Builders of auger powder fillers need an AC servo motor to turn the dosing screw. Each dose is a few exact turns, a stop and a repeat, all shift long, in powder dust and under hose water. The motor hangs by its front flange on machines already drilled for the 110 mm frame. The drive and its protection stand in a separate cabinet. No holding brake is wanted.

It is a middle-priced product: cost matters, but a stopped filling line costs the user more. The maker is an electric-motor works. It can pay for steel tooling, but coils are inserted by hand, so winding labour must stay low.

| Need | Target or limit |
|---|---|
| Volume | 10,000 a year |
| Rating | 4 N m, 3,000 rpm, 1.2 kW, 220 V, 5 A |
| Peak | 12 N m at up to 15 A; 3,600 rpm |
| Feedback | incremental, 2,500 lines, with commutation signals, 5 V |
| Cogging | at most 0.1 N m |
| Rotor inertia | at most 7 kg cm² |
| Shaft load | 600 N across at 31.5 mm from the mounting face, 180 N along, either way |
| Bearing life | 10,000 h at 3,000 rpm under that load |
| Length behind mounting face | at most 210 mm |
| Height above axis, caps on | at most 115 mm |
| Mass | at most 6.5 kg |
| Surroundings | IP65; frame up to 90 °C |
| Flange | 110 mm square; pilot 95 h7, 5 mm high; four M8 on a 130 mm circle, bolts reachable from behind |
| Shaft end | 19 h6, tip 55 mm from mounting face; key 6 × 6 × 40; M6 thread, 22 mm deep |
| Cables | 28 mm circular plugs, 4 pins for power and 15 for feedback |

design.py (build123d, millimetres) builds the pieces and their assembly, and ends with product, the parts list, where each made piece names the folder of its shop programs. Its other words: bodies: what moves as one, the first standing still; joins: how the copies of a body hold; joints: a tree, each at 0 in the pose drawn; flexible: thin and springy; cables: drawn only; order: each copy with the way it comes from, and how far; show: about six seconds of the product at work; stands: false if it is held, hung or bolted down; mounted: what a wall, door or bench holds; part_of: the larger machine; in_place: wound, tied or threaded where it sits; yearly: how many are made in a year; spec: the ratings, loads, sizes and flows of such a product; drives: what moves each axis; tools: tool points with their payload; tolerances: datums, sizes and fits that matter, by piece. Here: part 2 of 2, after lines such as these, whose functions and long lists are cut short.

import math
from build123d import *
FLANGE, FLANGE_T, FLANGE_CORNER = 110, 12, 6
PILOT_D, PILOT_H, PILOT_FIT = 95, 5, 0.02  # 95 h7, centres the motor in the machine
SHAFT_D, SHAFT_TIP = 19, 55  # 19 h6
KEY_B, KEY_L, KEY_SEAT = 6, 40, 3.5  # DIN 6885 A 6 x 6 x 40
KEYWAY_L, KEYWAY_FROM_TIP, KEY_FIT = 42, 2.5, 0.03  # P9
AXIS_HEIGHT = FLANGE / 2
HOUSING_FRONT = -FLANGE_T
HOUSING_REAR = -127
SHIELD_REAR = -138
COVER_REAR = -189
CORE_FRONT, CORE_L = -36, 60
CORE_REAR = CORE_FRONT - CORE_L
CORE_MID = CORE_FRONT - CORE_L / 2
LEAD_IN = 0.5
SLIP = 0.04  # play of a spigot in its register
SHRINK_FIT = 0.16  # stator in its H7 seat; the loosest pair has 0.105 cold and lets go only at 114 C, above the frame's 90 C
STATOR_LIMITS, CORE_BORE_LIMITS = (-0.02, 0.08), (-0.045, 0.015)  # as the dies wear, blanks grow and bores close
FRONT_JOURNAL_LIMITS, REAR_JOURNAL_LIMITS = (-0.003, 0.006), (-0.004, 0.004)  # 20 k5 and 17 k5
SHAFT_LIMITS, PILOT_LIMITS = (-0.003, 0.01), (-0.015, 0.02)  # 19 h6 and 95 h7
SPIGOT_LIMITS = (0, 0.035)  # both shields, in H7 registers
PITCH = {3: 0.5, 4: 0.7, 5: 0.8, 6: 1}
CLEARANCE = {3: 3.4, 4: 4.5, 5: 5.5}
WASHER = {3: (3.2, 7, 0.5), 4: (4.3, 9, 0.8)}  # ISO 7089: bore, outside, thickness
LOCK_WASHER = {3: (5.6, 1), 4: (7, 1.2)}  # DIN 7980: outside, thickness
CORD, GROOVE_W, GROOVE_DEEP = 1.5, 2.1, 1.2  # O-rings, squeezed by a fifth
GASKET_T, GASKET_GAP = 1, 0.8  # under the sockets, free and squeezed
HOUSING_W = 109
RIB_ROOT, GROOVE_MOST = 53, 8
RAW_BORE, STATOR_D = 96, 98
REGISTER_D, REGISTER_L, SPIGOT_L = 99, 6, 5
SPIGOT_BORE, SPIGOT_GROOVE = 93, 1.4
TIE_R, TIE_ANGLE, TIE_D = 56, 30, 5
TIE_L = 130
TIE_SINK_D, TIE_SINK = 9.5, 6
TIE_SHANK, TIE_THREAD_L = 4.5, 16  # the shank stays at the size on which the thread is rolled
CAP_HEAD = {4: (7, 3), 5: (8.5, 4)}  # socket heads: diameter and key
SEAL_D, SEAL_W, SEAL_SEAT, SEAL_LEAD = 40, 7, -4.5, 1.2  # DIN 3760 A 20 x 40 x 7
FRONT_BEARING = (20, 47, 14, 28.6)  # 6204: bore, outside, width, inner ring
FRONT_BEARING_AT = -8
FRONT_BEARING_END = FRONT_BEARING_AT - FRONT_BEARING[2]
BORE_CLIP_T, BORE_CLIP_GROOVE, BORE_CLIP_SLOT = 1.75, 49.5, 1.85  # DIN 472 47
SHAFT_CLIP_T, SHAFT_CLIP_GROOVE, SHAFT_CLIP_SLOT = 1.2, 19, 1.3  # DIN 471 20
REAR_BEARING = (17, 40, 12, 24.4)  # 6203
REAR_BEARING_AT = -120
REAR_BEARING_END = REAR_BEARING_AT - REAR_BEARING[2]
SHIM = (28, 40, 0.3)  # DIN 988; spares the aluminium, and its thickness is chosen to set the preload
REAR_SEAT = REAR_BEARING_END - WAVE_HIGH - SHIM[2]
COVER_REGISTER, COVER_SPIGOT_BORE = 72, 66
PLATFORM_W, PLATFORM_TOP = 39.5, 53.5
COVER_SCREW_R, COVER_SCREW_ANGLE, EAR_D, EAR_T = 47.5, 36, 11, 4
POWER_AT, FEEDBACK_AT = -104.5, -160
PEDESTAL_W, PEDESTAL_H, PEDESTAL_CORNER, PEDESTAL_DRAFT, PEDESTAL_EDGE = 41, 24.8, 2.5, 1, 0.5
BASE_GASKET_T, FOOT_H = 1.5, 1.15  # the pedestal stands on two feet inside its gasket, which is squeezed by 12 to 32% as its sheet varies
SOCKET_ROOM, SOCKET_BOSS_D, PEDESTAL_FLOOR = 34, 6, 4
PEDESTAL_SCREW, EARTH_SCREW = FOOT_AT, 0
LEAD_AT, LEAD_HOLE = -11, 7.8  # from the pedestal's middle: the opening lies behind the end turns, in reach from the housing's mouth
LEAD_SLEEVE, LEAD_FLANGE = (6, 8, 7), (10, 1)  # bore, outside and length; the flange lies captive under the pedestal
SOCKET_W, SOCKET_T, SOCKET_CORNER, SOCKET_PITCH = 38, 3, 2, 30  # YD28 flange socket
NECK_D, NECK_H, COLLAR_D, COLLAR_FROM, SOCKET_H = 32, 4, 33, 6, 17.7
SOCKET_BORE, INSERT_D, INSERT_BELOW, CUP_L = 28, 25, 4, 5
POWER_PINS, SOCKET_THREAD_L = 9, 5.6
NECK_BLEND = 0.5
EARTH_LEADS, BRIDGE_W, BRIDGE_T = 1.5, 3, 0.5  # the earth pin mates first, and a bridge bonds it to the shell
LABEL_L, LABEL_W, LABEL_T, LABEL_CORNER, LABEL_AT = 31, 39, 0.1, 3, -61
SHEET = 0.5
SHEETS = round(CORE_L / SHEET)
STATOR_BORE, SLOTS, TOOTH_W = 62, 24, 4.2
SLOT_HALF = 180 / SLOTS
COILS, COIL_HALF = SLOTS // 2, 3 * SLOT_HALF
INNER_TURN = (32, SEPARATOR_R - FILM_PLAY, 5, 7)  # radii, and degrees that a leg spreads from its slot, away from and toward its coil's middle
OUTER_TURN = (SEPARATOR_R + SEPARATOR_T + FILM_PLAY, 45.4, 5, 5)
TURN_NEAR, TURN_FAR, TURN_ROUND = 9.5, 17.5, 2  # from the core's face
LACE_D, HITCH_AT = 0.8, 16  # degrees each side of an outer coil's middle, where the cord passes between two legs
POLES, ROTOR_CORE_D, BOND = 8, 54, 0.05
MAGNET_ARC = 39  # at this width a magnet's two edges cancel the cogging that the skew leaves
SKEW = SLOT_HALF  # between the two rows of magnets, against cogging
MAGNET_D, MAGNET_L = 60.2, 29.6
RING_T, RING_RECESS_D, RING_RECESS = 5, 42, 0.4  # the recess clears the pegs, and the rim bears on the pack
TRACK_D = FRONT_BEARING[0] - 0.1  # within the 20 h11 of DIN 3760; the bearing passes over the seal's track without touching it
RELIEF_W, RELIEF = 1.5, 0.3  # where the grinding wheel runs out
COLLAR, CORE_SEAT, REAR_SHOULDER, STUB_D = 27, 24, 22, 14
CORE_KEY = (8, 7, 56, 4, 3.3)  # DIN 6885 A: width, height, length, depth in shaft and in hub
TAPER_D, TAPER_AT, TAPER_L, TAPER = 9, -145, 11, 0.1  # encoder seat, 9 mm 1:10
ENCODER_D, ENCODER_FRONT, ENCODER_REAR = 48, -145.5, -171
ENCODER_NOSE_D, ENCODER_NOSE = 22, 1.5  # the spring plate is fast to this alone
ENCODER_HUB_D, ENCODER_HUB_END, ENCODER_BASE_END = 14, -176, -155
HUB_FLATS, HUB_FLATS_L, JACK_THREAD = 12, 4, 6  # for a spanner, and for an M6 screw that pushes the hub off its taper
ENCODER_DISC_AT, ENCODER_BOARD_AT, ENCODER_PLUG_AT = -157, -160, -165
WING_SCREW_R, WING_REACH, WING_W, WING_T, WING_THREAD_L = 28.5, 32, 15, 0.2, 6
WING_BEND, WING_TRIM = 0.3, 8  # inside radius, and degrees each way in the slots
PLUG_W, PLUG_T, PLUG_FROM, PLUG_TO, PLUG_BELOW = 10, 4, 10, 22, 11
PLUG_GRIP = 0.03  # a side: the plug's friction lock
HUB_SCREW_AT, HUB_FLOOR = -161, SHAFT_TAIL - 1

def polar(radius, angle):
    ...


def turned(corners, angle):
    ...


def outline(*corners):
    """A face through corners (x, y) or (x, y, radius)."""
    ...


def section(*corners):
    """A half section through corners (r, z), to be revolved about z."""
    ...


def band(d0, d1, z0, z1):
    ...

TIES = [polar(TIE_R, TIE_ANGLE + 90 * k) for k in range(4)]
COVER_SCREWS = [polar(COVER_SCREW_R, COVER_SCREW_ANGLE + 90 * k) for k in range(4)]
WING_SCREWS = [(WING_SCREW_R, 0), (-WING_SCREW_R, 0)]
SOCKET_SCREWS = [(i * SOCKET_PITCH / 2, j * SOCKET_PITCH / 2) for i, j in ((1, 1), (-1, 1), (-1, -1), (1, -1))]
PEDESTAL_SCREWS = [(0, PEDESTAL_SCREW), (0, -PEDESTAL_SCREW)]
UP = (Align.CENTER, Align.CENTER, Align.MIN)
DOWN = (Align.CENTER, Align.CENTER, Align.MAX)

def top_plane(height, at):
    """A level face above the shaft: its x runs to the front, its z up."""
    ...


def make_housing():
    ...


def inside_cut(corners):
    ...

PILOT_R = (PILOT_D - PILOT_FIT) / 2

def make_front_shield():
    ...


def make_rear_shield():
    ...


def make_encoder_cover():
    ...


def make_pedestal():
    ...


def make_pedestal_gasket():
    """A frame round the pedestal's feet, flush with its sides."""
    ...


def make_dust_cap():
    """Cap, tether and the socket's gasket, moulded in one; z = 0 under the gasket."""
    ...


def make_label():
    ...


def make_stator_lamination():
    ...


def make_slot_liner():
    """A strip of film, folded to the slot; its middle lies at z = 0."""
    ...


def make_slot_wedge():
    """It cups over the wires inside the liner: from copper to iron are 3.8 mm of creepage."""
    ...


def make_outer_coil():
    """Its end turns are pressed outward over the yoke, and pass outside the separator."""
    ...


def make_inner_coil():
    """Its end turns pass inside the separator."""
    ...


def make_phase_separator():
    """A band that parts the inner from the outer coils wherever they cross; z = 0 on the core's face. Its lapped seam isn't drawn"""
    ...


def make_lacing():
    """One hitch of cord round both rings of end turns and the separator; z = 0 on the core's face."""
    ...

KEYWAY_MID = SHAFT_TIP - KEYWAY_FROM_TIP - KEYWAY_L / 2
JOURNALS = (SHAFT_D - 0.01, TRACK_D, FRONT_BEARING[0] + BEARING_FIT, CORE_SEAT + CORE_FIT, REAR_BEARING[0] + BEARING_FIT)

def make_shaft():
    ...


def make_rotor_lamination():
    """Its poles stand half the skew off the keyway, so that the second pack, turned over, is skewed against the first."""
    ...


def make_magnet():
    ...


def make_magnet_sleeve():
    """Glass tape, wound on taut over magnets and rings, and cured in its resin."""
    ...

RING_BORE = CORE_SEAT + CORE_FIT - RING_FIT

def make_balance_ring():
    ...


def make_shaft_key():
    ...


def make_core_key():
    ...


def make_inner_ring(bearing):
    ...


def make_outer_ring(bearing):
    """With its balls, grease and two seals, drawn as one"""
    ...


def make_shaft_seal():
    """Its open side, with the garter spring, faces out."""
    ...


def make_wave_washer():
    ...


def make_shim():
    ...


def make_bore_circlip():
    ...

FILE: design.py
def make_shaft_circlip():
    lug, back, gap, eye, inner = 4, 2.6, 3.6, 2, SHAFT_CLIP_GROOVE / 2
    across = (gap + lug) / 2
    down = math.sqrt((inner + lug - eye) ** 2 - across**2)
    with BuildPart() as ring:
        with BuildSketch() as flat:
            with Locations((0, 0.2 * back)):
                Circle(inner + 0.8 * back)
            with Locations((-across, -0.6 * inner), (across, -0.6 * inner)):
                Rectangle(lug, inner + lug, align=(Align.CENTER, Align.MAX))
            Circle(inner + lug, mode=Mode.INTERSECT)
            Circle(inner, mode=Mode.SUBTRACT)
            Rectangle(gap, inner + 2 * lug, align=(Align.CENTER, Align.MAX), mode=Mode.SUBTRACT)
            fillet(flat.vertices(), 0.15 * back)
            with Locations((-across, -down), (across, -down)):
                Circle(eye / 2, mode=Mode.SUBTRACT)
        extrude(amount=SHAFT_CLIP_T)
    return ring.part


def make_o_ring(register):
    with BuildPart() as ring:
        Torus((register - CORD) / 2, CORD / 2)
    return ring.part


def shank(size, length):
    tip = 0.12 * size
    return [(size / 2 - tip, -length), (size / 2, tip - length), (size / 2, 0)]


def make_cap_screw(size, length, stem=None):
    head, key = CAP_HEAD[size]
    with BuildPart() as screw:
        revolve(inside_cut([*(stem or shank(size, length)), (head / 2, 0), (head / 2, 0.9 * size), (0.45 * head, size)]), Axis.Z)
        with BuildSketch(Plane.XY.offset(size)):
            RegularPolygon(key / 2, 6, major_radius=False)
        extrude(amount=-size / 2, mode=Mode.SUBTRACT)
    return screw.part


def make_tie_screw():
    """A special, longer than stock screws of its size."""
    run_out = TIE_THREAD_L - TIE_L
    return make_cap_screw(TIE_D, TIE_L, [(TIE_D / 2, -TIE_L), (TIE_D / 2, run_out), (TIE_SHANK / 2, run_out), (TIE_SHANK / 2, 0)])


def make_pan_screw(size, length):
    head, high = {3: (5.6, 2.4), 4: (8, 3.1)}[size]
    with BuildPart() as screw:
        revolve(inside_cut([*shank(size, length), (head / 2, 0), (head / 2, high, 0.55 * high)]), Axis.Z)
        with BuildSketch(Plane.XY.offset(high)):
            Rectangle(size, size / 4)
            Rectangle(size / 4, size)
        extrude(amount=-0.6 * high, mode=Mode.SUBTRACT)
    return screw.part


TAG_T, TAG_BEND, TAG_EYE = 0.3, 5.5, 6.9


def make_washer(size):
    bore, outside, thick = WASHER[size]
    with BuildPart() as washer:
        revolve(band(bore, outside, 0, thick), Axis.Z)
    return washer.part


def make_lock_washer(size):
    outside, thick = LOCK_WASHER[size]
    with BuildPart() as washer:
        revolve(band(size + 0.1, outside, 0, thick), Axis.Z)
        with Locations(Location((outside / 2, 0, thick / 2), (30, 0, 0))):
            Box(outside / 2, 0.25, 4 * thick, mode=Mode.SUBTRACT)
    return washer.part


def make_lead_sleeve():
    """It lines the leads' opening; z = 0 under its flange."""
    (bore, outside, long), (flange, thick) = LEAD_SLEEVE, LEAD_FLANGE
    with BuildPart() as sleeve:
        revolve(section((bore / 2, -long), (outside / 2 - RELIEF, -long), (outside / 2, 1 - long), (outside / 2, 0), (flange / 2, 0), (flange / 2, thick), (bore / 2, thick, LEAD_IN)), Axis.Z)
    return sleeve.part


def make_earth_tag():
    ring, wide, eye = 7, 3.5, 1.6
    with BuildPart() as tag:
        with BuildSketch():
            Circle(ring / 2)
            Rectangle(TAG_BEND, wide, align=(Align.MIN, Align.CENTER))
            Circle(WASHER[4][0] / 2, mode=Mode.SUBTRACT)
        extrude(amount=TAG_T)
        with BuildSketch(Plane.YZ.offset(TAG_BEND - TAG_T / 2)):
            Rectangle(wide, TAG_EYE, align=(Align.CENTER, Align.MIN))
            with Locations((0, TAG_EYE)):
                Circle(wide / 2)
                Circle(eye / 2, mode=Mode.SUBTRACT)
        extrude(amount=TAG_T)
    return tag.part


POWER_CONTACTS = dict(zip(("earth", "W", "U", "V"), [(i * POWER_PINS / 2, j * POWER_PINS / 2) for i, j in ((1, 1), (-1, 1), (-1, -1), (1, -1))]))
FEEDBACK_CONTACTS = [(0, 0), *[polar(4.5, 45 + 90 * k) for k in range(4)], *[polar(9, 36 * k) for k in range(10)]]


def make_socket(contacts, pin, earth=None):
    """A keyed flange socket with its insert, pins and solder cups; z = 0 under the flange."""
    top, neck, collar = SOCKET_T + SOCKET_H, SOCKET_T + NECK_H, SOCKET_T + COLLAR_FROM
    with BuildPart() as socket:
        with BuildSketch():
            RectangleRounded(SOCKET_W, SOCKET_W, SOCKET_CORNER)
            with Locations(*SOCKET_SCREWS):
                Circle(CLEARANCE[3] / 2, mode=Mode.SUBTRACT)
        extrude(amount=SOCKET_T)
        chamfer(socket.faces().sort_by(Axis.Z)[-1].outer_wire().edges(), RELIEF)
        revolve(inside_cut([(INSERT_D / 2, -INSERT_BELOW), (INSERT_D / 2, 1), (NECK_D / 2 + 1, 1), (NECK_D / 2 + 1, SOCKET_T), (NECK_D / 2, SOCKET_T, NECK_BLEND), (NECK_D / 2, neck),
                            (NECK_D / 2 - 1, neck), (NECK_D / 2 - 1, collar), (COLLAR_D / 2, collar), (COLLAR_D / 2, top - 1), (COLLAR_D / 2 - 1, top), (SOCKET_BORE / 2, top), (SOCKET_BORE / 2, neck)]), Axis.Z)
        with Locations((SOCKET_BORE / 2, 0, neck)):  # the key that turns the plug the right way
            Box(2, 2.5, top - neck - 2, align=UP)
        with Locations(*[(x, y, -INSERT_BELOW - CUP_L) for x, y in contacts]):
            Cylinder(pin / 2, top + INSERT_BELOW + CUP_L - 4, align=UP)
        if earth:
            with Locations((*earth, top - 4)):
                Cylinder(pin / 2, EARTH_LEADS, align=UP)
            with Locations(Rot(Z=math.degrees(math.atan2(earth[1], earth[0]))) * Pos(math.hypot(*earth), 0, -INSERT_BELOW - BRIDGE_T)):
                Box(INSERT_D / 2 + BRIDGE_T - math.hypot(*earth), BRIDGE_W, INSERT_BELOW + BRIDGE_T, align=(Align.MIN, Align.CENTER, Align.MIN))
    return socket.part


def make_encoder_base():
    """With its two small bearings, which stay undrawn."""
    bore, outer, nose, face = ENCODER_HUB_D / 2 + 0.03, ENCODER_D / 2, ENCODER_NOSE_D / 2, ENCODER_FRONT - ENCODER_NOSE
    with BuildPart() as base:
        revolve(section((bore, ENCODER_FRONT), (nose, ENCODER_FRONT), (nose, face), (outer, face), (outer, ENCODER_BASE_END), (outer - 1, ENCODER_BASE_END),
                        (outer - 1, ENCODER_BOARD_AT), (outer - 3, ENCODER_BOARD_AT), (outer - 3, ENCODER_BASE_END), (bore, ENCODER_BASE_END)), Axis.Z)
    return base.part


def make_encoder_hub():
    """Its end stands out of the cap, so that it can be turned on the taper and held. The M4 screw passes freely through the jacking thread."""
    outer, front = ENCODER_HUB_D / 2, TAPER_AT
    with BuildPart() as hub:
        revolve(section((TAPER_D / 2, front), (outer, front), (outer, ENCODER_BASE_END - 0.2), (outer + 3, ENCODER_BASE_END - 0.2), (outer + 3, ENCODER_DISC_AT),
                        (outer, ENCODER_DISC_AT), (outer, ENCODER_HUB_END), (4, ENCODER_HUB_END), (4, HUB_SCREW_AT), (JACK_THREAD / 2, HUB_SCREW_AT),
                        (JACK_THREAD / 2, HUB_FLOOR), ((TAPER_D - (front - HUB_FLOOR) * TAPER) / 2, HUB_FLOOR)), Axis.Z)
        with BuildSketch(Plane.XY.offset(ENCODER_HUB_END)):
            Rectangle(2 * ENCODER_HUB_D, ENCODER_HUB_D)
            Rectangle(HUB_FLATS, ENCODER_HUB_D, mode=Mode.SUBTRACT)
        extrude(amount=HUB_FLATS_L, mode=Mode.SUBTRACT)
    return hub.part


def make_encoder_disc():
    with BuildPart() as disc:
        revolve(band(ENCODER_HUB_D, ENCODER_D - 8, ENCODER_DISC_AT, ENCODER_DISC_AT - 1), Axis.Z)
    return disc.part


def plug_face(grow=0):
    """The plug's outline, with the rib that keys it."""
    w, t = PLUG_W / 2 + grow, PLUG_T / 2 + grow
    corners = [(-w, -t), (-1, -t), (-1, -t - 0.6), (1, -t - 0.6), (1, -t), (w, -t), (w, t), (-w, t)]
    return Plane.YZ * outline(*[(y - PLUG_BELOW, z + ENCODER_PLUG_AT) for y, z in corners])


def make_encoder_board():
    """The ring board with its light sensor, three line drivers and the pigtail's socket."""
    back = ENCODER_BOARD_AT - 1.6
    with BuildPart() as board:
        revolve(band(ENCODER_HUB_D + 2, ENCODER_D - 2, ENCODER_BOARD_AT, back), Axis.Z)
        with BuildSketch(Plane.XY.offset(back)):
            with PolarLocations(15, 3, start_angle=50, angular_range=225):
                Rectangle(5, 10)
        extrude(amount=-1.5)
        with Locations((0, 17, ENCODER_BOARD_AT)):
            Box(6, 5, 1.5, align=UP)
        with Locations((PLUG_FROM + 1, -PLUG_BELOW, back)):
            Box(8, PLUG_W + 2, PLUG_T + 2.8, align=DOWN)
        extrude(Pos(X=PLUG_FROM) * plug_face(), amount=PLUG_TO, dir=(1, 0, 0), mode=Mode.SUBTRACT)
    return board.part


def make_encoder_cap():
    outer, bore = ENCODER_D / 2, ENCODER_HUB_D / 2 + 0.5
    with BuildPart() as cap:
        revolve(section((outer - 1, ENCODER_BASE_END), (outer, ENCODER_BASE_END), (outer, ENCODER_REAR, 1.5), (bore, ENCODER_REAR), (bore, ENCODER_REAR + 1), (outer - 1, ENCODER_REAR + 1)), Axis.Z)
        extrude(Pos(X=PLUG_FROM) * plug_face(0.3), amount=PLUG_TO, dir=(1, 0, 0), mode=Mode.SUBTRACT)
    return cap.part


def make_encoder_spring():
    """The spring plate is stiff against turning. Each wing is free for 13 mm from nose to riser, and both together give 20 N a mm along the shaft
    at most: 0.3 of build tolerance and 0.1 of heat put 8 N on the encoder's bearings."""
    riser, foot, inside, outside = ENCODER_D / 2 + WING_T, SHIELD_REAR - WING_T, WING_BEND, WING_BEND + WING_T
    half = [(WING_REACH, SHIELD_REAR), (WING_REACH, foot), (riser + WING_T, foot, inside), (riser + WING_T, ENCODER_FRONT, outside)]
    back = [(riser, SHIELD_REAR, outside), (riser, ENCODER_FRONT + WING_T, inside)]
    strip = half + [(-x, *rest) for x, *rest in half[::-1] + back] + back[::-1]
    with BuildPart() as spring:
        extrude(section(*strip), amount=WING_W / 2, both=True)
        revolve(band(0, ENCODER_NOSE_D, ENCODER_FRONT, ENCODER_FRONT + WING_T), Axis.Z)
        with BuildSketch():
            Circle(WING_REACH)
            Circle(ENCODER_HUB_D / 2 + 0.5, mode=Mode.SUBTRACT)
            for side in (0, 180):
                SlotArc(Edge.make_circle(WING_SCREW_R, start_angle=side - WING_TRIM, end_angle=side + WING_TRIM), CLEARANCE[3], mode=Mode.SUBTRACT)
        extrude(amount=COVER_REAR, mode=Mode.INTERSECT)
    return spring.part


def make_encoder_plug():
    with BuildPart() as plug:
        extrude(Pos(X=PLUG_FROM) * plug_face(PLUG_GRIP), amount=PLUG_TO - PLUG_FROM, dir=(1, 0, 0))
    return plug.part


# ================================================================ places
MOTOR = Plane(origin=(0, 0, AXIS_HEIGHT), x_dir=(0, 1, 0), z_dir=(1, 0, 0)).location
BACKWARD = Rot(Y=180)
HOUSING_TOP = MOTOR * top_plane(HOUSING_W / 2, POWER_AT).location
SOCKET_SEATS = [HOUSING_TOP * Pos(Z=PEDESTAL_H), MOTOR * top_plane(PLATFORM_TOP, FEEDBACK_AT).location]
SOCKETS = [seat * Pos(Z=GASKET_GAP) for seat in SOCKET_SEATS]
SQUEEZED = Pos(Z=(GASKET_GAP - GASKET_T) / 2)
SOCKET_FIXINGS = [socket * Pos(x, y, SOCKET_T) for socket in SOCKETS for x, y in SOCKET_SCREWS]
WING_FIXINGS = [MOTOR * Pos(x, y, SHIELD_REAR - WING_T) * BACKWARD for x, y in WING_SCREWS]
COVER_FIXINGS = [MOTOR * Pos(x, y, SHIELD_REAR - EAR_T) * BACKWARD for x, y in COVER_SCREWS]
COVER_LOCKS = [place * Pos(Z=WASHER[4][2]) for place in COVER_FIXINGS]
PEDESTAL_FIXINGS = [HOUSING_TOP * Pos(*at, PEDESTAL_FLOOR) for at in PEDESTAL_SCREWS]
HUB_FIXING = MOTOR * Pos(Z=HUB_SCREW_AT) * BACKWARD
EARTH = HOUSING_TOP * Pos(X=EARTH_SCREW)
SHEET_PLACES = [MOTOR * Pos(Z=CORE_REAR + k * SHEET) for k in range(SHEETS)]
SLOT_PLACES = [MOTOR * Rot(Z=SLOT_HALF * (2 * k + 1)) * Pos(Z=CORE_MID) for k in range(SLOTS)]
COIL_ANGLES = [60 + 360 / COILS * k for k in range(COILS)]  # U, V, W in turn; the even ones are outer coils
CORE_ENDS = [MOTOR * Pos(Z=CORE_FRONT), MOTOR * Pos(Z=CORE_REAR) * BACKWARD]
# North and south in turn; each pole has a magnet of the same kind in both rows.
MAGNET_PLACES = [MOTOR * Pos(Z=CORE_MID) * row * Pos(Z=(CORE_L / 2 - MAGNET_L) / 2) * Rot(Z=SKEW / 2 + 360 / POLES * k) for row in (Location(), BACKWARD) for k in range(POLES)]
NORTH_PLACES, SOUTH_PLACES = MAGNET_PLACES[::2], MAGNET_PLACES[1::2]
GROOVE_MID = SPIGOT_GROOVE + GROOVE_W / 2

if __name__ == "__main__":
    stator_lamination, rotor_lamination, magnet = make_stator_lamination(), make_rotor_lamination(), make_magnet()
    liner, wedge, separator, lacing = make_slot_liner(), make_slot_wedge(), make_phase_separator(), make_lacing()
    outer_coil, inner_coil, balance_ring, dust_cap = make_outer_coil(), make_inner_coil(), make_balance_ring(), make_dust_cap()
    tie_screw, socket_screw, cover_screw = make_tie_screw(), make_pan_screw(3, 10), make_pan_screw(4, 12)
    pedestal_screw, wing_screw, shield_ring = make_cap_screw(4, 12), make_pan_screw(3, 6), make_o_ring(REGISTER_D)
    washer_3, washer_4, lock_washer_3, lock_washer_4 = make_washer(3), make_washer(4), make_lock_washer(3), make_lock_washer(4)
    assembly = Compound(children=[
        MOTOR * make_housing(),  # Housing-1
        MOTOR * make_front_shield(),  # Front shield-1
        MOTOR * make_rear_shield(),  # Rear shield-1
        MOTOR * make_encoder_cover(),  # Encoder cover-1
        HOUSING_TOP * make_pedestal(),  # Pedestal-1
        HOUSING_TOP * Pos(Z=(FOOT_H - BASE_GASKET_T) / 2) * make_pedestal_gasket(),  # Pedestal gasket-1
        HOUSING_TOP * Pos(X=LABEL_AT - POWER_AT) * make_label(),  # Label-1
        SOCKETS[0] * make_socket(POWER_CONTACTS.values(), 3, POWER_CONTACTS["earth"]),  # Power socket-1
        SOCKETS[1] * make_socket(FEEDBACK_CONTACTS, 1.5),  # Feedback socket-1
        *[seat * SQUEEZED * dust_cap for seat in SOCKET_SEATS],  # Dust cap
        *[place * stator_lamination for place in SHEET_PLACES],  # Stator lamination
        HOUSING_TOP * Pos(X=LEAD_AT) * make_lead_sleeve(),  # Lead sleeve-1
        *[place * liner for place in SLOT_PLACES],  # Slot liner
        *[place * wedge for place in SLOT_PLACES],  # Slot wedge
        *[MOTOR * Rot(Z=angle) * Pos(Z=CORE_MID) * outer_coil for angle in COIL_ANGLES[::2]],  # Outer coil
        *[MOTOR * Rot(Z=angle) * Pos(Z=CORE_MID) * inner_coil for angle in COIL_ANGLES[1::2]],  # Inner coil
        *[end * separator for end in CORE_ENDS],  # Phase separator
        *[end * Rot(Z=angle + side) * lacing for end in CORE_ENDS for angle in COIL_ANGLES[::2] for side in (HITCH_AT, 720 / COILS - HITCH_AT)],  # Lacing
        MOTOR * make_shaft(),  # Shaft-1
        MOTOR * top_plane(SHAFT_D / 2 - KEY_SEAT, KEYWAY_MID - (KEYWAY_L - KEY_L) / 2).location * make_shaft_key(),  # Shaft key-1
        MOTOR * top_plane(CORE_SEAT / 2 - CORE_KEY[3], CORE_MID).location * make_core_key(),  # Core key-1
        *[MOTOR * Pos(Z=CORE_MID) * pack * Pos(Z=k * SHEET) * rotor_lamination for pack in (Location(), BACKWARD) for k in range(SHEETS // 2)],  # Rotor lamination
        *[place * magnet for place in NORTH_PLACES],  # Magnet
        *[place * magnet for place in SOUTH_PLACES],  # South magnet
        *[end * balance_ring for end in CORE_ENDS],  # Balance ring
        MOTOR * Pos(Z=CORE_MID) * make_magnet_sleeve(),  # Magnet sleeve-1
        MOTOR * Pos(Z=FRONT_BEARING_END) * make_inner_ring(FRONT_BEARING),  # Front bearing inner ring-1
        MOTOR * Pos(Z=FRONT_BEARING_END) * make_outer_ring(FRONT_BEARING),  # Front bearing outer ring-1
        MOTOR * Pos(Z=REAR_BEARING_END) * make_inner_ring(REAR_BEARING),  # Rear bearing inner ring-1
        MOTOR * Pos(Z=REAR_BEARING_END) * make_outer_ring(REAR_BEARING),  # Rear bearing outer ring-1
        MOTOR * Pos(Z=FRONT_BEARING_END - BORE_CLIP_T) * make_bore_circlip(),  # Bore circlip-1
        MOTOR * Pos(Z=FRONT_BEARING_AT) * make_shaft_circlip(),  # Shaft circlip-1
        MOTOR * Pos(Z=REAR_SEAT) * make_shim(),  # Shim-1
        MOTOR * Pos(Z=REAR_SEAT + SHIM[2]) * make_wave_washer(),  # Wave washer-1
        MOTOR * Pos(Z=SEAL_SEAT) * make_shaft_seal(),  # Shaft seal-1
        *[MOTOR * Pos(Z=at) * shield_ring for at in (HOUSING_FRONT - GROOVE_MID, HOUSING_REAR + GROOVE_MID)],  # Shield O-ring
        MOTOR * Pos(Z=SHIELD_REAR - GROOVE_MID) * make_o_ring(COVER_REGISTER),  # Cover O-ring-1
        MOTOR * make_encoder_base(),  # Encoder base-1
        MOTOR * make_encoder_spring(),  # Encoder spring plate-1
        MOTOR * make_encoder_board(),  # Encoder board-1
        MOTOR * make_encoder_cap(),  # Encoder cap-1
        MOTOR * make_encoder_hub(),  # Encoder hub-1
        MOTOR * make_encoder_disc(),  # Encoder disc-1
        MOTOR * make_encoder_plug(),  # Encoder plug-1
        HUB_FIXING * Pos(Z=LOCK_WASHER[4][1]) * make_cap_screw(4, 12),  # Hub screw-1
        *[MOTOR * Pos(x, y, -TIE_SINK) * tie_screw for x, y in TIES],  # Tie screw
        *[place * washer_3 for place in SOCKET_FIXINGS + WING_FIXINGS],  # Washer M3
        *[place * Pos(Z=WASHER[3][2]) * lock_washer_3 for place in SOCKET_FIXINGS + WING_FIXINGS],  # Lock washer M3
        *[place * Pos(Z=WASHER[3][2] + LOCK_WASHER[3][1]) * socket_screw for place in SOCKET_FIXINGS],  # Socket screw
        *[place * Pos(Z=WASHER[3][2] + LOCK_WASHER[3][1]) * wing_screw for place in WING_FIXINGS],  # Encoder screw
        *[place * washer_4 for place in COVER_FIXINGS],  # Washer M4
        *[place * lock_washer_4 for place in COVER_LOCKS + PEDESTAL_FIXINGS + [HUB_FIXING, EARTH * Pos(Z=TAG_T)]],  # Lock washer M4
        *[place * Pos(Z=LOCK_WASHER[4][1]) * cover_screw for place in COVER_LOCKS],  # Cover screw
        *[place * Pos(Z=LOCK_WASHER[4][1]) * pedestal_screw for place in PEDESTAL_FIXINGS],  # Pedestal screw
        EARTH * make_earth_tag(),  # Earth tag-1
        EARTH * Pos(Z=TAG_T + LOCK_WASHER[4][1]) * make_cap_screw(4, 8),  # Earth screw-1
    ])


# ================================================================ product
def copies(piece, count, first=1):
    return [f"{piece}-{k}" for k in range(first, first + count)]


def spot(place, *point):
    return list((place * Pos(*point)).position)


def way(place, *direction):
    return list(Vector(spot(place, *direction)) - place.position)


def thread(place, size, depth):
    """A tapped hole that goes down from place."""
    return {"male": False, "d": size, "pitch": PITCH[size], "from": spot(place, 0, 0, 0), "to": spot(place, 0, 0, -depth)}


def fit(d, z, size):
    """The limits of a round face about the shaft, at that station."""
    return {"at": [0, 0, z], "d": d, "size": size}

def shield_limits(face, way, *more):
    """A shield seats on its joint face, and is centred by the lands on both sides of its O-ring."""
    d, lands = REGISTER_D - SLIP, [face + way * z for z in (SPIGOT_GROOVE / 2, SPIGOT_L - 2 * LEAD_IN)]
    return {"datums": [[RIB_ROOT, 0, face], [d / 2, 0, lands[1]]], "features": [*[fit(d, z, SPIGOT_LIMITS) for z in lands], *more]}


def lead(d, finish, place, *points):
    """A wire through points (x, y, z, dx, dy, dz) in the frame of place."""
    return {"d": d, "finish": finish, "through": [["frame", spot(place, *p[:3]), way(place, *p[3:])] for p in points]}


def round_the_axis(radius, angle, z, out=0, along=0, back=0):
    """A point of a wire in the stator, with its direction: outward, anticlockwise and to the rear."""
    (x, y), = turned([(out, along)], angle)
    return (*polar(radius, angle), z, x, y, -back)


TURNS_BACK = CORE_REAR - TURN_FAR  # the coils' ends come out of this face
LINK_LANES, LINK_LEAD = ((42, 6), (33, 6), (34, 9)), 15  # each phase's links: radius, and distance behind the end turns; degrees in which they turn in
START, FINISH = -4, 4  # where a coil's two ends come out, in degrees from its middle
LOOPS = {  # each lead's way round the pedestal's inside (to the front, across, up): slack to lift the socket by for soldering
    "U": [(1, 9, 14), (14, -1, 14), (11, -12, 10), (2, -14, 13)],
    "V": [(-12, 7, 12), (1, 14, 16), (12, 10, 10), (14, 1, 11)],
    "W": [(-7, 2, 14), (9, -1, 17), (14, 8, 19), (5, 13, 18)],
    "earth": [(-6, -6, 13), (-2, -14, 18), (11, -12, 16), (13, -3, 15)]}
LEAD_D = 2  # 1 mm2, insulated with fluoropolymer
PIGTAIL_R, PIGTAIL_RISE = 29, 11


def coil_end(k, angle, along, back):
    inner, outer, _, _ = (OUTER_TURN, INNER_TURN)[k % 2]
    return round_the_axis((inner + outer) / 2, COIL_ANGLES[k] + angle, TURNS_BACK, 0, along, back)


def link(first, second, to=START):
    """The sleeved wire from one coil's finish to the start of the next in its phase; at the star point, to another finish."""
    a, b = COIL_ANGLES[first] + FINISH + LINK_LEAD, COIL_ANGLES[second] + to - LINK_LEAD
    count = max(round((b - a) / 24), 0)
    angles = [a + (b - a) * k / count for k in range(count + 1)] if count else [(a + b) / 2]
    radius, behind = LINK_LANES[first % 3]
    arc = [round_the_axis(radius, angle, TURNS_BACK - behind, 0, 1, 0) for angle in angles]
    return lead(1.4, "white plastic", MOTOR, coil_end(first, FINISH, 1, 1.5), *arc, coil_end(second, to, 1, -1.5))


CUPS = GASKET_GAP + PEDESTAL_H - INSERT_BELOW - CUP_L  # the power socket's solder cups, above the housing


def power_lead(contact, finish, start):
    """From its start round the pedestal's inside to its cup."""
    points = [Vector(p) for p in (start[-1][:3], *LOOPS[contact], (*POWER_CONTACTS[contact], CUPS))]
    loop = [(*at, *(after - before)) for before, at, after in zip(points, points[1:], points[2:] + points[-1:])]
    return lead(LEAD_D, finish, HOUSING_TOP, *start, *loop)


def phase_lead(phase, finish, start, passing):
    """From a coil's start up through the bush, where it passes that far off the middle."""
    along, across = passing
    return power_lead(phase, finish, [*start, *[(LEAD_AT + along, across, height, 0, 0, 1) for height in (-LEAD_SLEEVE[2], 0)]])


def pigtail():
    """From the plug once round the encoder to the socket: slack to draw the cover off by."""
    turn = [round_the_axis(PIGTAIL_R, angle, ENCODER_PLUG_AT + PIGTAIL_RISE * max(0, angle - 110) / 250, 0, 1) for angle in range(20, 381, 45)]
    return lead(4, "black rubber", MOTOR, (PLUG_TO, -PLUG_BELOW, ENCODER_PLUG_AT, *polar(1, 30), 0), *turn,
                (0, PLATFORM_TOP + GASKET_GAP - INSERT_BELOW - CUP_L, FEEDBACK_AT, -0.3, 1, 0))


STATOR_SHEETS, ROTOR_SHEETS = copies("Stator lamination", SHEETS), copies("Rotor lamination", SHEETS)
PACKS = ROTOR_SHEETS[:SHEETS // 2], ROTOR_SHEETS[SHEETS // 2:]
LINERS, WEDGES, HITCHES = copies("Slot liner", SLOTS), copies("Slot wedge", SLOTS), copies("Lacing", 2 * COILS)
MAGNETS = [name for pair in zip(copies("Magnet", POLES), copies("South magnet", POLES)) for name in pair]
OUTER_COILS, INNER_COILS = copies("Outer coil", COILS // 2), copies("Inner coil", COILS // 2)
COIL_COPIES = [name for pair in zip(OUTER_COILS, INNER_COILS) for name in pair]
COIL_IN_SLOT = {round((angle + side - SLOT_HALF) * SLOTS / 360) % SLOTS: name for name, angle in zip(COIL_COPIES, COIL_ANGLES) for side in (COIL_HALF, -COIL_HALF)}
ENCODER_PARTS = ["Encoder base-1", "Encoder spring plate-1", "Encoder board-1", "Encoder cap-1", "Encoder hub-1", "Encoder disc-1"]
ENCODER = "optical incremental encoder 48 mm, 2500 lines with UVW tracks, 9 mm 1:10 taper bore with M6 jacking thread, line driver, 5 V 0.2 A"
WIRE = "enamelled copper winding wire 1.0 mm, class F, 30 turns"
ARC_MAGNET = f"neodymium arc magnet N38SH, 54.1 x 60.2 x 29.6, {MAGNET_ARC} degrees, magnetised radially"
HUB_LOCK, EARTH_LOCK = copies("Lock washer M4", 2, 7)
FRONT, REAR, ABOVE = [1, 0, 0], [-1, 0, 0], [0, 0, 1]

product = {
    "name": "AC servo motor 110ST-M04030",
    "yearly": 10000,
    "part_of": "auger filler",
    "pieces": {
        "Housing": {"folder": "housing", "material": "aluminium 6063-T6", "finish": "black paint",
                    "threads": [thread(top_plane(HOUSING_W / 2, POWER_AT).location * Pos(*at), 4, 8) for at in (*PEDESTAL_SCREWS, (EARTH_SCREW, 0))]},
        "Front shield": {"folder": "front_shield", "material": "aluminium A356", "finish": "black paint"},  # mounting face and pilot stay bright
        "Rear shield": {"folder": "rear_shield", "material": "aluminium A356", "finish": "black paint",
                        "threads": [thread(Pos(x, y, HOUSING_REAR), TIE_D, HOUSING_REAR - SHIELD_REAR) for x, y in TIES]},
        "Encoder cover": {"folder": "encoder_cover", "material": "aluminium A380", "finish": "black paint"},
        "Pedestal": {"folder": "pedestal", "material": "aluminium A380", "finish": "black paint"},
        "Pedestal gasket": {"folder": "pedestal_gasket", "material": "rubber NBR", "finish": "black rubber"},
        "Dust cap": {"folder": "dust_cap", "material": "rubber NBR", "finish": "#3a3c42 rubber"},
        "Label": {"folder": "label", "material": "PET", "finish": "white plastic"},
        "Stator lamination": {"folder": "stator_lamination", "material": "electrical steel M400-50A", "finish": "steel"},
        "Slot liner": {"folder": "slot_liner", "material": "PET", "finish": "white plastic", "flexible": True},
        "Slot wedge": {"folder": "slot_wedge", "material": "PET", "finish": "white plastic", "flexible": True},
        "Phase separator": {"folder": "phase_separator", "material": "PET", "finish": "white plastic", "flexible": True},
        "Shaft": {"folder": "shaft", "material": "steel C45", "finish": "bright steel"},
        "Rotor lamination": {"folder": "rotor_lamination", "material": "electrical steel M400-50A", "finish": "steel"},
        "Balance ring": {"folder": "balance_ring", "material": "aluminium 6061-T6", "finish": "aluminium"},
        "Tie screw": {"folder": "tie_screw", "material": "bolt steel 23MnB4", "finish": "zinc steel",
                      "threads": [{**thread(Pos(Z=TIE_THREAD_L - TIE_L), TIE_D, TIE_THREAD_L), "male": True}]},
        # Only wire, cord and tape are bought: the maker winds the coils and the sleeve, each drawn as one solid, and laces each end with one cord, drawn as twelve hitches
        "Outer coil": {"bought": WIRE + ", long end turns", "material": "copper", "finish": "copper", "grams": 48},
        "Inner coil": {"bought": WIRE, "material": "copper", "finish": "copper", "grams": 45},
        "Lacing": {"bought": "polyester lacing cord 0.8 mm", "material": "polyester cord", "finish": "white fabric", "grams": 0.03},
        "Magnet sleeve": {"bought": "glass banding tape 10 x 0.3, with B-stage resin, class F", "material": "glass fibre", "finish": "#d9d6b8 plastic", "grams": 7},
        "Magnet": {"bought": ARC_MAGNET + ", north outside", "material": "neodymium", "finish": "nickel", "grams": 13.1},
        "South magnet": {"bought": ARC_MAGNET + ", south outside, marked", "material": "neodymium", "finish": "nickel", "grams": 13.1},
        "Shaft key": {"bought": "parallel key DIN6885 A 6 x 6 x 40 with M3 jacking hole, steel C45", "material": "steel C45", "finish": "steel", "grams": 10.6},
        "Core key": {"bought": "parallel key DIN6885 A 8 x 7 x 56, steel C45", "material": "steel C45", "finish": "bright steel", "grams": 23.8},
        "Front bearing inner ring": {"bought": "BEARING 6204"},
        "Front bearing outer ring": {"bought": "BEARING 6204"},
        "Rear bearing inner ring": {"bought": "BEARING 6203"},
        "Rear bearing outer ring": {"bought": "BEARING 6203"},
        "Bore circlip": {"bought": "bore circlip DIN 472 47 x 1.75, groove 49.5 x 1.85", "material": "spring steel", "finish": "blackened spring steel", "grams": 6.5},
        "Shaft circlip": {"bought": "shaft circlip DIN 471 20 x 1.2, groove 19 x 1.3", "material": "spring steel", "finish": "blackened spring steel", "grams": 1.3},
        "Wave washer": {"bought": "wave spring washer for bearing 6203, 39.6 x 33.2 x 0.5, 70 N", "material": "spring steel", "finish": "bright steel", "grams": 1.4, "flexible": True},
        "Shim": {"bought": "shim ring DIN 988 28 x 40 x 0.3, steel", "material": "steel", "finish": "bright steel", "grams": 1.5},
        "Shaft seal": {"bought": "rotary shaft seal 20 x 40 x 7, type A, nbr", "material": "rubber", "finish": "black rubber", "grams": 13},
        "Shield O-ring": {"bought": "ORING 96x1.5"},
        "Cover O-ring": {"bought": "ORING 69x1.5"},
        "Encoder base": {"bought": ENCODER, "material": "aluminium", "finish": "aluminium", "grams": 43},
        "Encoder spring plate": {"bought": ENCODER, "material": "stainless spring steel", "finish": "stainless steel", "grams": 2},
        "Encoder board": {"bought": ENCODER, "material": "FR4", "finish": "green plastic", "grams": 7},
        "Encoder cap": {"bought": ENCODER, "material": "PBT", "finish": "black plastic", "grams": 5},
        "Encoder hub": {"bought": ENCODER, "material": "stainless steel", "finish": "bright steel", "grams": 26,
                        "threads": [thread(Pos(Z=HUB_FLOOR), JACK_THREAD, HUB_FLOOR - HUB_SCREW_AT)]},
        "Encoder disc": {"bought": ENCODER, "material": "glass", "finish": "clear", "grams": 3},
        "Encoder plug": {"bought": "keyed crimp plug, 2 x 8 ways, 1 mm pitch, 1 A", "material": "PA66", "finish": "white plastic", "grams": 0.6},
        "Power socket": {"bought": "circular flange socket YD28, 4 pins, 500 V 25 A, IP65, earth pin leading and bridged to the shell", "material": "aluminium shell, phenolic insert", "finish": "black paint", "grams": 42},
        "Feedback socket": {"bought": "circular flange socket YD28, 15 pins, 5 A, IP65", "material": "aluminium shell, phenolic insert", "finish": "black paint", "grams": 42},
        "Earth tag": {"bought": "solder tag M4, tail bent up 90 deg", "material": "brass, tinned", "finish": "tinned", "grams": 0.15},
        "Lead sleeve": {"bought": "flanged silicone cable bush 6 x 8 x 7, flange 10 x 1, 180 C", "material": "silicone", "finish": "white rubber", "grams": 0.2},
        "Hub screw": {"bought": "ISO4762 M4x12"},
        "Pedestal screw": {"bought": "ISO4762 M4x12"},
        "Socket screw": {"bought": "ISO7045 M3x10", "finish": "zinc steel"},
        "Encoder screw": {"bought": "ISO7045 M3x6", "finish": "zinc steel"},
        "Cover screw": {"bought": "ISO7045 M4x12", "finish": "zinc steel"},
        "Earth screw": {"bought": "ISO4762 M4x8", "finish": "zinc steel"},
        "Washer M3": {"bought": "ISO7089 M3", "finish": "zinc steel"},
        "Washer M4": {"bought": "ISO7089 M4", "finish": "zinc steel"},
        "Lock washer M3": {"bought": "spring lock washer M3, DIN 7980, square section, 3.1 x 5.6 x 1", "material": "zinc steel", "finish": "zinc steel", "grams": 0.1},
        "Lock washer M4": {"bought": "spring lock washer M4, DIN 7980, square section, 4.1 x 7 x 1.2", "material": "zinc steel", "finish": "zinc steel", "grams": 0.2},
    },
    "tolerances": {
        "Housing": {"features": [fit(STATOR_D, CORE_MID, "H7"), fit(REGISTER_D, HOUSING_FRONT - REGISTER_L / 2, "H7"), fit(REGISTER_D, HOUSING_REAR + REGISTER_L / 2, "H7")]},
        "Front shield": shield_limits(HOUSING_FRONT, -1, fit(2 * PILOT_R, PILOT_H / 2, PILOT_LIMITS)),
        "Rear shield": shield_limits(HOUSING_REAR, 1),
        "Stator lamination": {"features": [fit(STATOR_D + SHRINK_FIT, SHEET / 2, STATOR_LIMITS)]},
        "Rotor lamination": {"features": [fit(CORE_SEAT, SHEET / 2, CORE_BORE_LIMITS)]},
        "Balance ring": {"features": [fit(RING_BORE, RING_T / 2, "H7")]},
        "Shaft": {"features": [fit(JOURNALS[0], KEYWAY_MID, SHAFT_LIMITS), fit(JOURNALS[2], FRONT_BEARING_AT - FRONT_BEARING[2] / 2, FRONT_JOURNAL_LIMITS),
                               fit(TRACK_D, SEAL_SEAT + SEAL_W / 2, "h7"), fit(JOURNALS[3], CORE_MID, "h6"), fit(JOURNALS[4], REAR_BEARING_AT - REAR_BEARING[2] / 2, REAR_JOURNAL_LIMITS)]},
    },
    "bodies": {
        "frame": ["Housing-1"],
        "rotor": ["Shaft-1", "Shaft key-1", "Core key-1", *ROTOR_SHEETS, *MAGNETS, *copies("Balance ring", 2), "Magnet sleeve-1", "Shaft circlip-1",
                  "Front bearing inner ring-1", "Rear bearing inner ring-1", "Encoder hub-1", "Encoder disc-1", "Hub screw-1", HUB_LOCK],
    },
    "joins": [
        *[[a, b, "weld"] for a, b in zip(STATOR_SHEETS, STATOR_SHEETS[1:])],  # six beads along the stack's back, which aren't drawn
        *[[sheet, "Housing-1", "press"] for sheet in STATOR_SHEETS],  # shrunk on
        ["Lead sleeve-1", "Housing-1", "press"],
        *[[LINERS[k], STATOR_SHEETS[SHEETS // 2], "glue"] for k in range(SLOTS)],
        *[[part[k], COIL_IN_SLOT[k], "glue"] for part in (LINERS, WEDGES) for k in range(SLOTS)],
        *[[name, OUTER_COILS[0], "glue"] for name in copies("Phase separator", 2)],
        *[[hitch, coil_copy, "tie"] for hitch, coil_copy in zip(HITCHES, COIL_COPIES + [COIL_COPIES[(1 - k) % COILS] for k in range(COILS)])],
        *[[a, b, "press"] for pack in PACKS for a, b in zip(pack, pack[1:])],  # peg in pit
        *[[name, "Shaft-1", "press"] for name in (*ROTOR_SHEETS, *copies("Balance ring", 2), "Front bearing inner ring-1", "Rear bearing inner ring-1")],
        ["Shaft key-1", "Shaft-1", "press"],  # between the keyway's flanks only
        *[[name, ROTOR_SHEETS[SHEETS // 4 + k // POLES * SHEETS // 2], "glue"] for k, name in enumerate(MAGNETS)],  # epoxy, on all the laminations under it
        *[[name, "Magnet sleeve-1", "glue"] for name in (*MAGNETS, *copies("Balance ring", 2))],  # the tape's resin
        ["Bore circlip-1", "Front shield-1", "snap"],
        ["Shaft circlip-1", "Shaft-1", "snap"],
        ["Shaft seal-1", "Front shield-1", "press"],
        ["Encoder plug-1", "Encoder board-1", "press"],  # held by its contacts and friction lock, and pulled out by hand
        ["Label-1", "Housing-1", "glue"],
    ],
    "joints": [{"name": "shaft", "type": "hinge", "on": "frame", "moves": "rotor", "at": [0, 0, AXIS_HEIGHT], "axis": FRONT}],
    "drives": [{"joint": "shaft", "by": ["Outer coil-1", "Magnet-1"], "rated": 4, "peak": 12, "speed": 3600 * 6, "brake": False}],
    "tools": [{"on": "Shaft-1", "at": [KEYWAY_MID, 0, AXIS_HEIGHT], "payload_kg": 5}],  # a coupling or pulley with the auger's drive; an estimate
    # Rails, both from the servo drive in its own cabinet, which also holds the fuse, the current limit, the overload trip and the stop circuit;
    # the motor has no brake, fan or thermal sensor.
    #   Motor: three phases, 220 V, 5 A and 15 A peak, at the power socket (1 earth, 2 U, 3 V, 4 W). Leads of 1 mm2 reach the first coil of each
    #   phase; its four coils are in series, and the three last finishes meet in the star point: 56 V per 1000 rpm and 1.15 ohm between lines.
    #   The earth lead ends on a screw of its own, on bare metal of the housing. The pedestal is earthed by its bare feet, and the socket's shell by its bridge to pin 1.
    #   Encoder: 5 V, 0.2 A, at the feedback socket (1 shield, 2 +5 V, 3 0 V, 4 to 9 A B Z, 10 to 15 U V W), by the shielded pigtail and its plug.
    "cables": [
        phase_lead("U", "black plastic", [(-9, 21, -18, -0.4, -1, 0), (-12.2, 9, -15.5, 0, -1, 0.2)], (0.7, 1.2)),
        phase_lead("V", "blue plastic", [(-9, 0, -20.5, -1, 0, 0.9)], (-1.4, 0)),
        phase_lead("W", "brown plastic", [(-9, -21, -18, -0.4, 1, 0), (-12.2, -9, -15.5, 0, 1, 0.2)], (0.7, -1.2)),
        power_lead("earth", "#9ab52a plastic", [(EARTH_SCREW + TAG_BEND, 0, TAG_EYE, -2, -1, 1)]),
        *[link(k, k + 3) for k in range(COILS - 3)],
        *[link(k, k + 1, FINISH) for k in (COILS - 3, COILS - 2)],
        pigtail(),  # its cores fan out to the fifteen cups, and are drawn as one to the middle cup
    ],
    "order": [
        {"group": "stator", "steps": [
            *[{"put": [sheet], "from": FRONT, "travel": 5} for sheet in STATOR_SHEETS],
            {"put": LINERS, "from": FRONT, "travel": 70},
            {"put": OUTER_COILS, "in_place": "wound"},
            {"put": ["Phase separator-1"], "from": FRONT, "travel": 15},
            {"put": ["Phase separator-2"], "from": REAR, "travel": 15},
            {"put": INNER_COILS, "in_place": "wound"},
            {"put": WEDGES, "from": FRONT, "travel": 90},  # before the end turns are pressed to shape
            {"put": HITCHES, "in_place": "tied"}]},
        {"group": "front end", "steps": [
            {"put": ["Front shield-1"]},
            {"put": ["Front bearing outer ring-1", "Front bearing inner ring-1"], "from": REAR, "travel": 25},
            {"put": ["Bore circlip-1"], "from": REAR, "travel": 10},
            {"put": ["Shield O-ring-1"], "from": REAR, "travel": 20}]},
        # The die stacks and interlocks each pack, with as many laminations as bring it to 30 +-0.25.
        {"group": "front pack", "steps": [{"put": [sheet], "from": FRONT, "travel": 5} for sheet in PACKS[0]]},
        {"group": "rear pack", "steps": [{"put": [sheet], "from": REAR, "travel": 5} for sheet in PACKS[1]]},
        {"group": "rotor", "steps": [
            {"put": ["Shaft-1"]},
            {"put": ["Balance ring-1"], "from": REAR, "travel": 130},
            {"put": ["Core key-1"], "from": ABOVE, "travel": 30},
            {"put": ["@front pack"], "from": REAR, "travel": 125},
            {"put": ["@rear pack"], "from": REAR, "travel": 95},
            *[{"put": [name], "from": way(place, 1, 0, 0), "travel": 10} for name, place in zip(MAGNETS, MAGNET_PLACES)],
            {"put": ["Balance ring-2"], "from": REAR, "travel": 65},  # pressed home on the packs
            {"put": ["Magnet sleeve-1"], "in_place": "wound"},
            {"put": ["Rear bearing inner ring-1", "Rear bearing outer ring-1"], "from": REAR, "travel": 40},
            {"put": ["@front end"], "from": FRONT, "travel": 90},
            {"put": ["Shaft circlip-1"], "from": FRONT, "travel": 70},
            {"put": ["Shaft seal-1"], "from": FRONT, "travel": 65}]},  # greased, with a thimble over the keyway
        {"group": "rear end", "steps": [
            {"put": ["Rear shield-1"]},
            {"put": ["Shim-1"], "from": FRONT, "travel": 20},
            {"put": ["Wave washer-1"], "from": FRONT, "travel": 20},
            {"put": ["Shield O-ring-2"], "from": FRONT, "travel": 10},
            {"put": ["Cover O-ring-1"], "from": REAR, "travel": 10}]},
        {"group": "cover", "steps": [
            {"put": ["Encoder cover-1"]},
            {"put": ["Dust cap-2"], "from": ABOVE, "travel": 10},
            {"put": ["Feedback socket-1"], "from": ABOVE, "travel": 40},  # wired and tested on the bench: its pigtail and plug go down the opening first
            {"put": copies("Washer M3", 4, 5), "from": ABOVE, "travel": 25},
            {"put": copies("Lock washer M3", 4, 5), "from": ABOVE, "travel": 25},
            {"put": copies("Socket screw", 4, 5), "from": ABOVE, "travel": 35}]},
        {"put": ["@stator"]},  # on a mandrel that clocks it by a slot; its leads point to the rear, well inside the bore
        {"put": ["Housing-1"], "from": REAR, "travel": 110},  # at 170 C, down to its shoulder
        {"put": ["Lead sleeve-1"], "from": ABOVE, "travel": 15},  # when cold; the leads are fed up through it from the open rear end
        {"put": ["@rotor"], "from": FRONT, "travel": 150},
        {"put": ["@rear end"], "from": REAR, "travel": 45},
        {"put": copies("Tie screw", 4), "from": FRONT, "travel": 140},  # crosswise to 3 N m; their long shanks keep them tight
        {"put": ["Earth tag-1"], "from": ABOVE, "travel": 10},
        {"put": [EARTH_LOCK], "from": ABOVE, "travel": 15},
        {"put": ["Earth screw-1"], "from": ABOVE, "travel": 20},
        {"put": ["Pedestal gasket-1"], "from": ABOVE, "travel": 15},
        {"put": ["Pedestal-1"], "from": ABOVE, "travel": 15},
        {"put": copies("Lock washer M4", 2, 5), "from": ABOVE, "travel": 30},
        {"put": copies("Pedestal screw", 2), "from": ABOVE, "travel": 35},
        {"put": ENCODER_PARTS, "from": REAR, "travel": 25},
        {"put": copies("Washer M3", 2, 9), "from": REAR, "travel": 40},
        {"put": copies("Lock washer M3", 2, 9), "from": REAR, "travel": 40},
        {"put": copies("Encoder screw", 2), "from": REAR, "travel": 45},  # in the middle of their slots; the hub is still loose on its taper
        {"put": [HUB_LOCK], "from": REAR, "travel": 25},
        # Direct current holds the rotor at the electrical zero. The hub is turned by its flats until U rises at the index, and held there while
        # its screw is tightened; the slots trim what is left.
        {"put": ["Hub screw-1"], "from": REAR, "travel": 30},
        {"put": ["Encoder plug-1"], "from": [0, 1, 0], "travel": 20},  # with the cover held aside on the pigtail's slack
        {"put": ["@cover"], "from": REAR, "travel": 45},
        {"put": copies("Washer M4", 4), "from": REAR, "travel": 50},
        {"put": copies("Lock washer M4", 4), "from": REAR, "travel": 50},
        {"put": copies("Cover screw", 4), "from": REAR, "travel": 60},
        {"put": ["Dust cap-1"], "from": ABOVE, "travel": 10},  # the cap hangs aside on its tether until the socket is in, and pulls off for the plug
        {"put": ["Power socket-1"], "from": ABOVE, "travel": 40},
        {"put": copies("Washer M3", 4), "from": ABOVE, "travel": 25},
        {"put": copies("Lock washer M3", 4), "from": ABOVE, "travel": 25},
        {"put": copies("Socket screw", 4), "from": ABOVE, "travel": 35},  # until the gasket is squeezed by a fifth
        {"put": ["Shaft key-1"], "from": ABOVE, "travel": 10},
        {"put": ["Label-1"], "from": ABOVE, "travel": 10},
    ],
    "show": [{"move": {"shaft": 90}, "seconds": 1}, {"move": {"shaft": 1170}, "seconds": 2.5, "steady": True},
             {"move": {"shaft": 1170}, "seconds": 0.5}, {"move": {"shaft": 0}, "seconds": 2}],
    "spec": {
        "size": [SHAFT_TIP - COVER_REAR, FLANGE, None], "grams": 5500, "volts": 220, "watts": 1200, "ip": 65,
        "mates": [["Front shield-1", "PCD 130"], ["Shaft-1", "M6"]],
        "loads": [{"joint": "shaft", "newton_metres": 12},
                  {"on": "Shaft-1", "newtons": 600, "way": [0, 0, -1], "at": [KEYWAY_MID, 0, AXIS_HEIGHT]},
                  {"on": "Shaft-1", "newtons": 180, "way": REAR, "at": [SHAFT_TIP, 0, AXIS_HEIGHT]}],
    },
    "stands": False,
    "mounted": ["Front shield-1"],
}
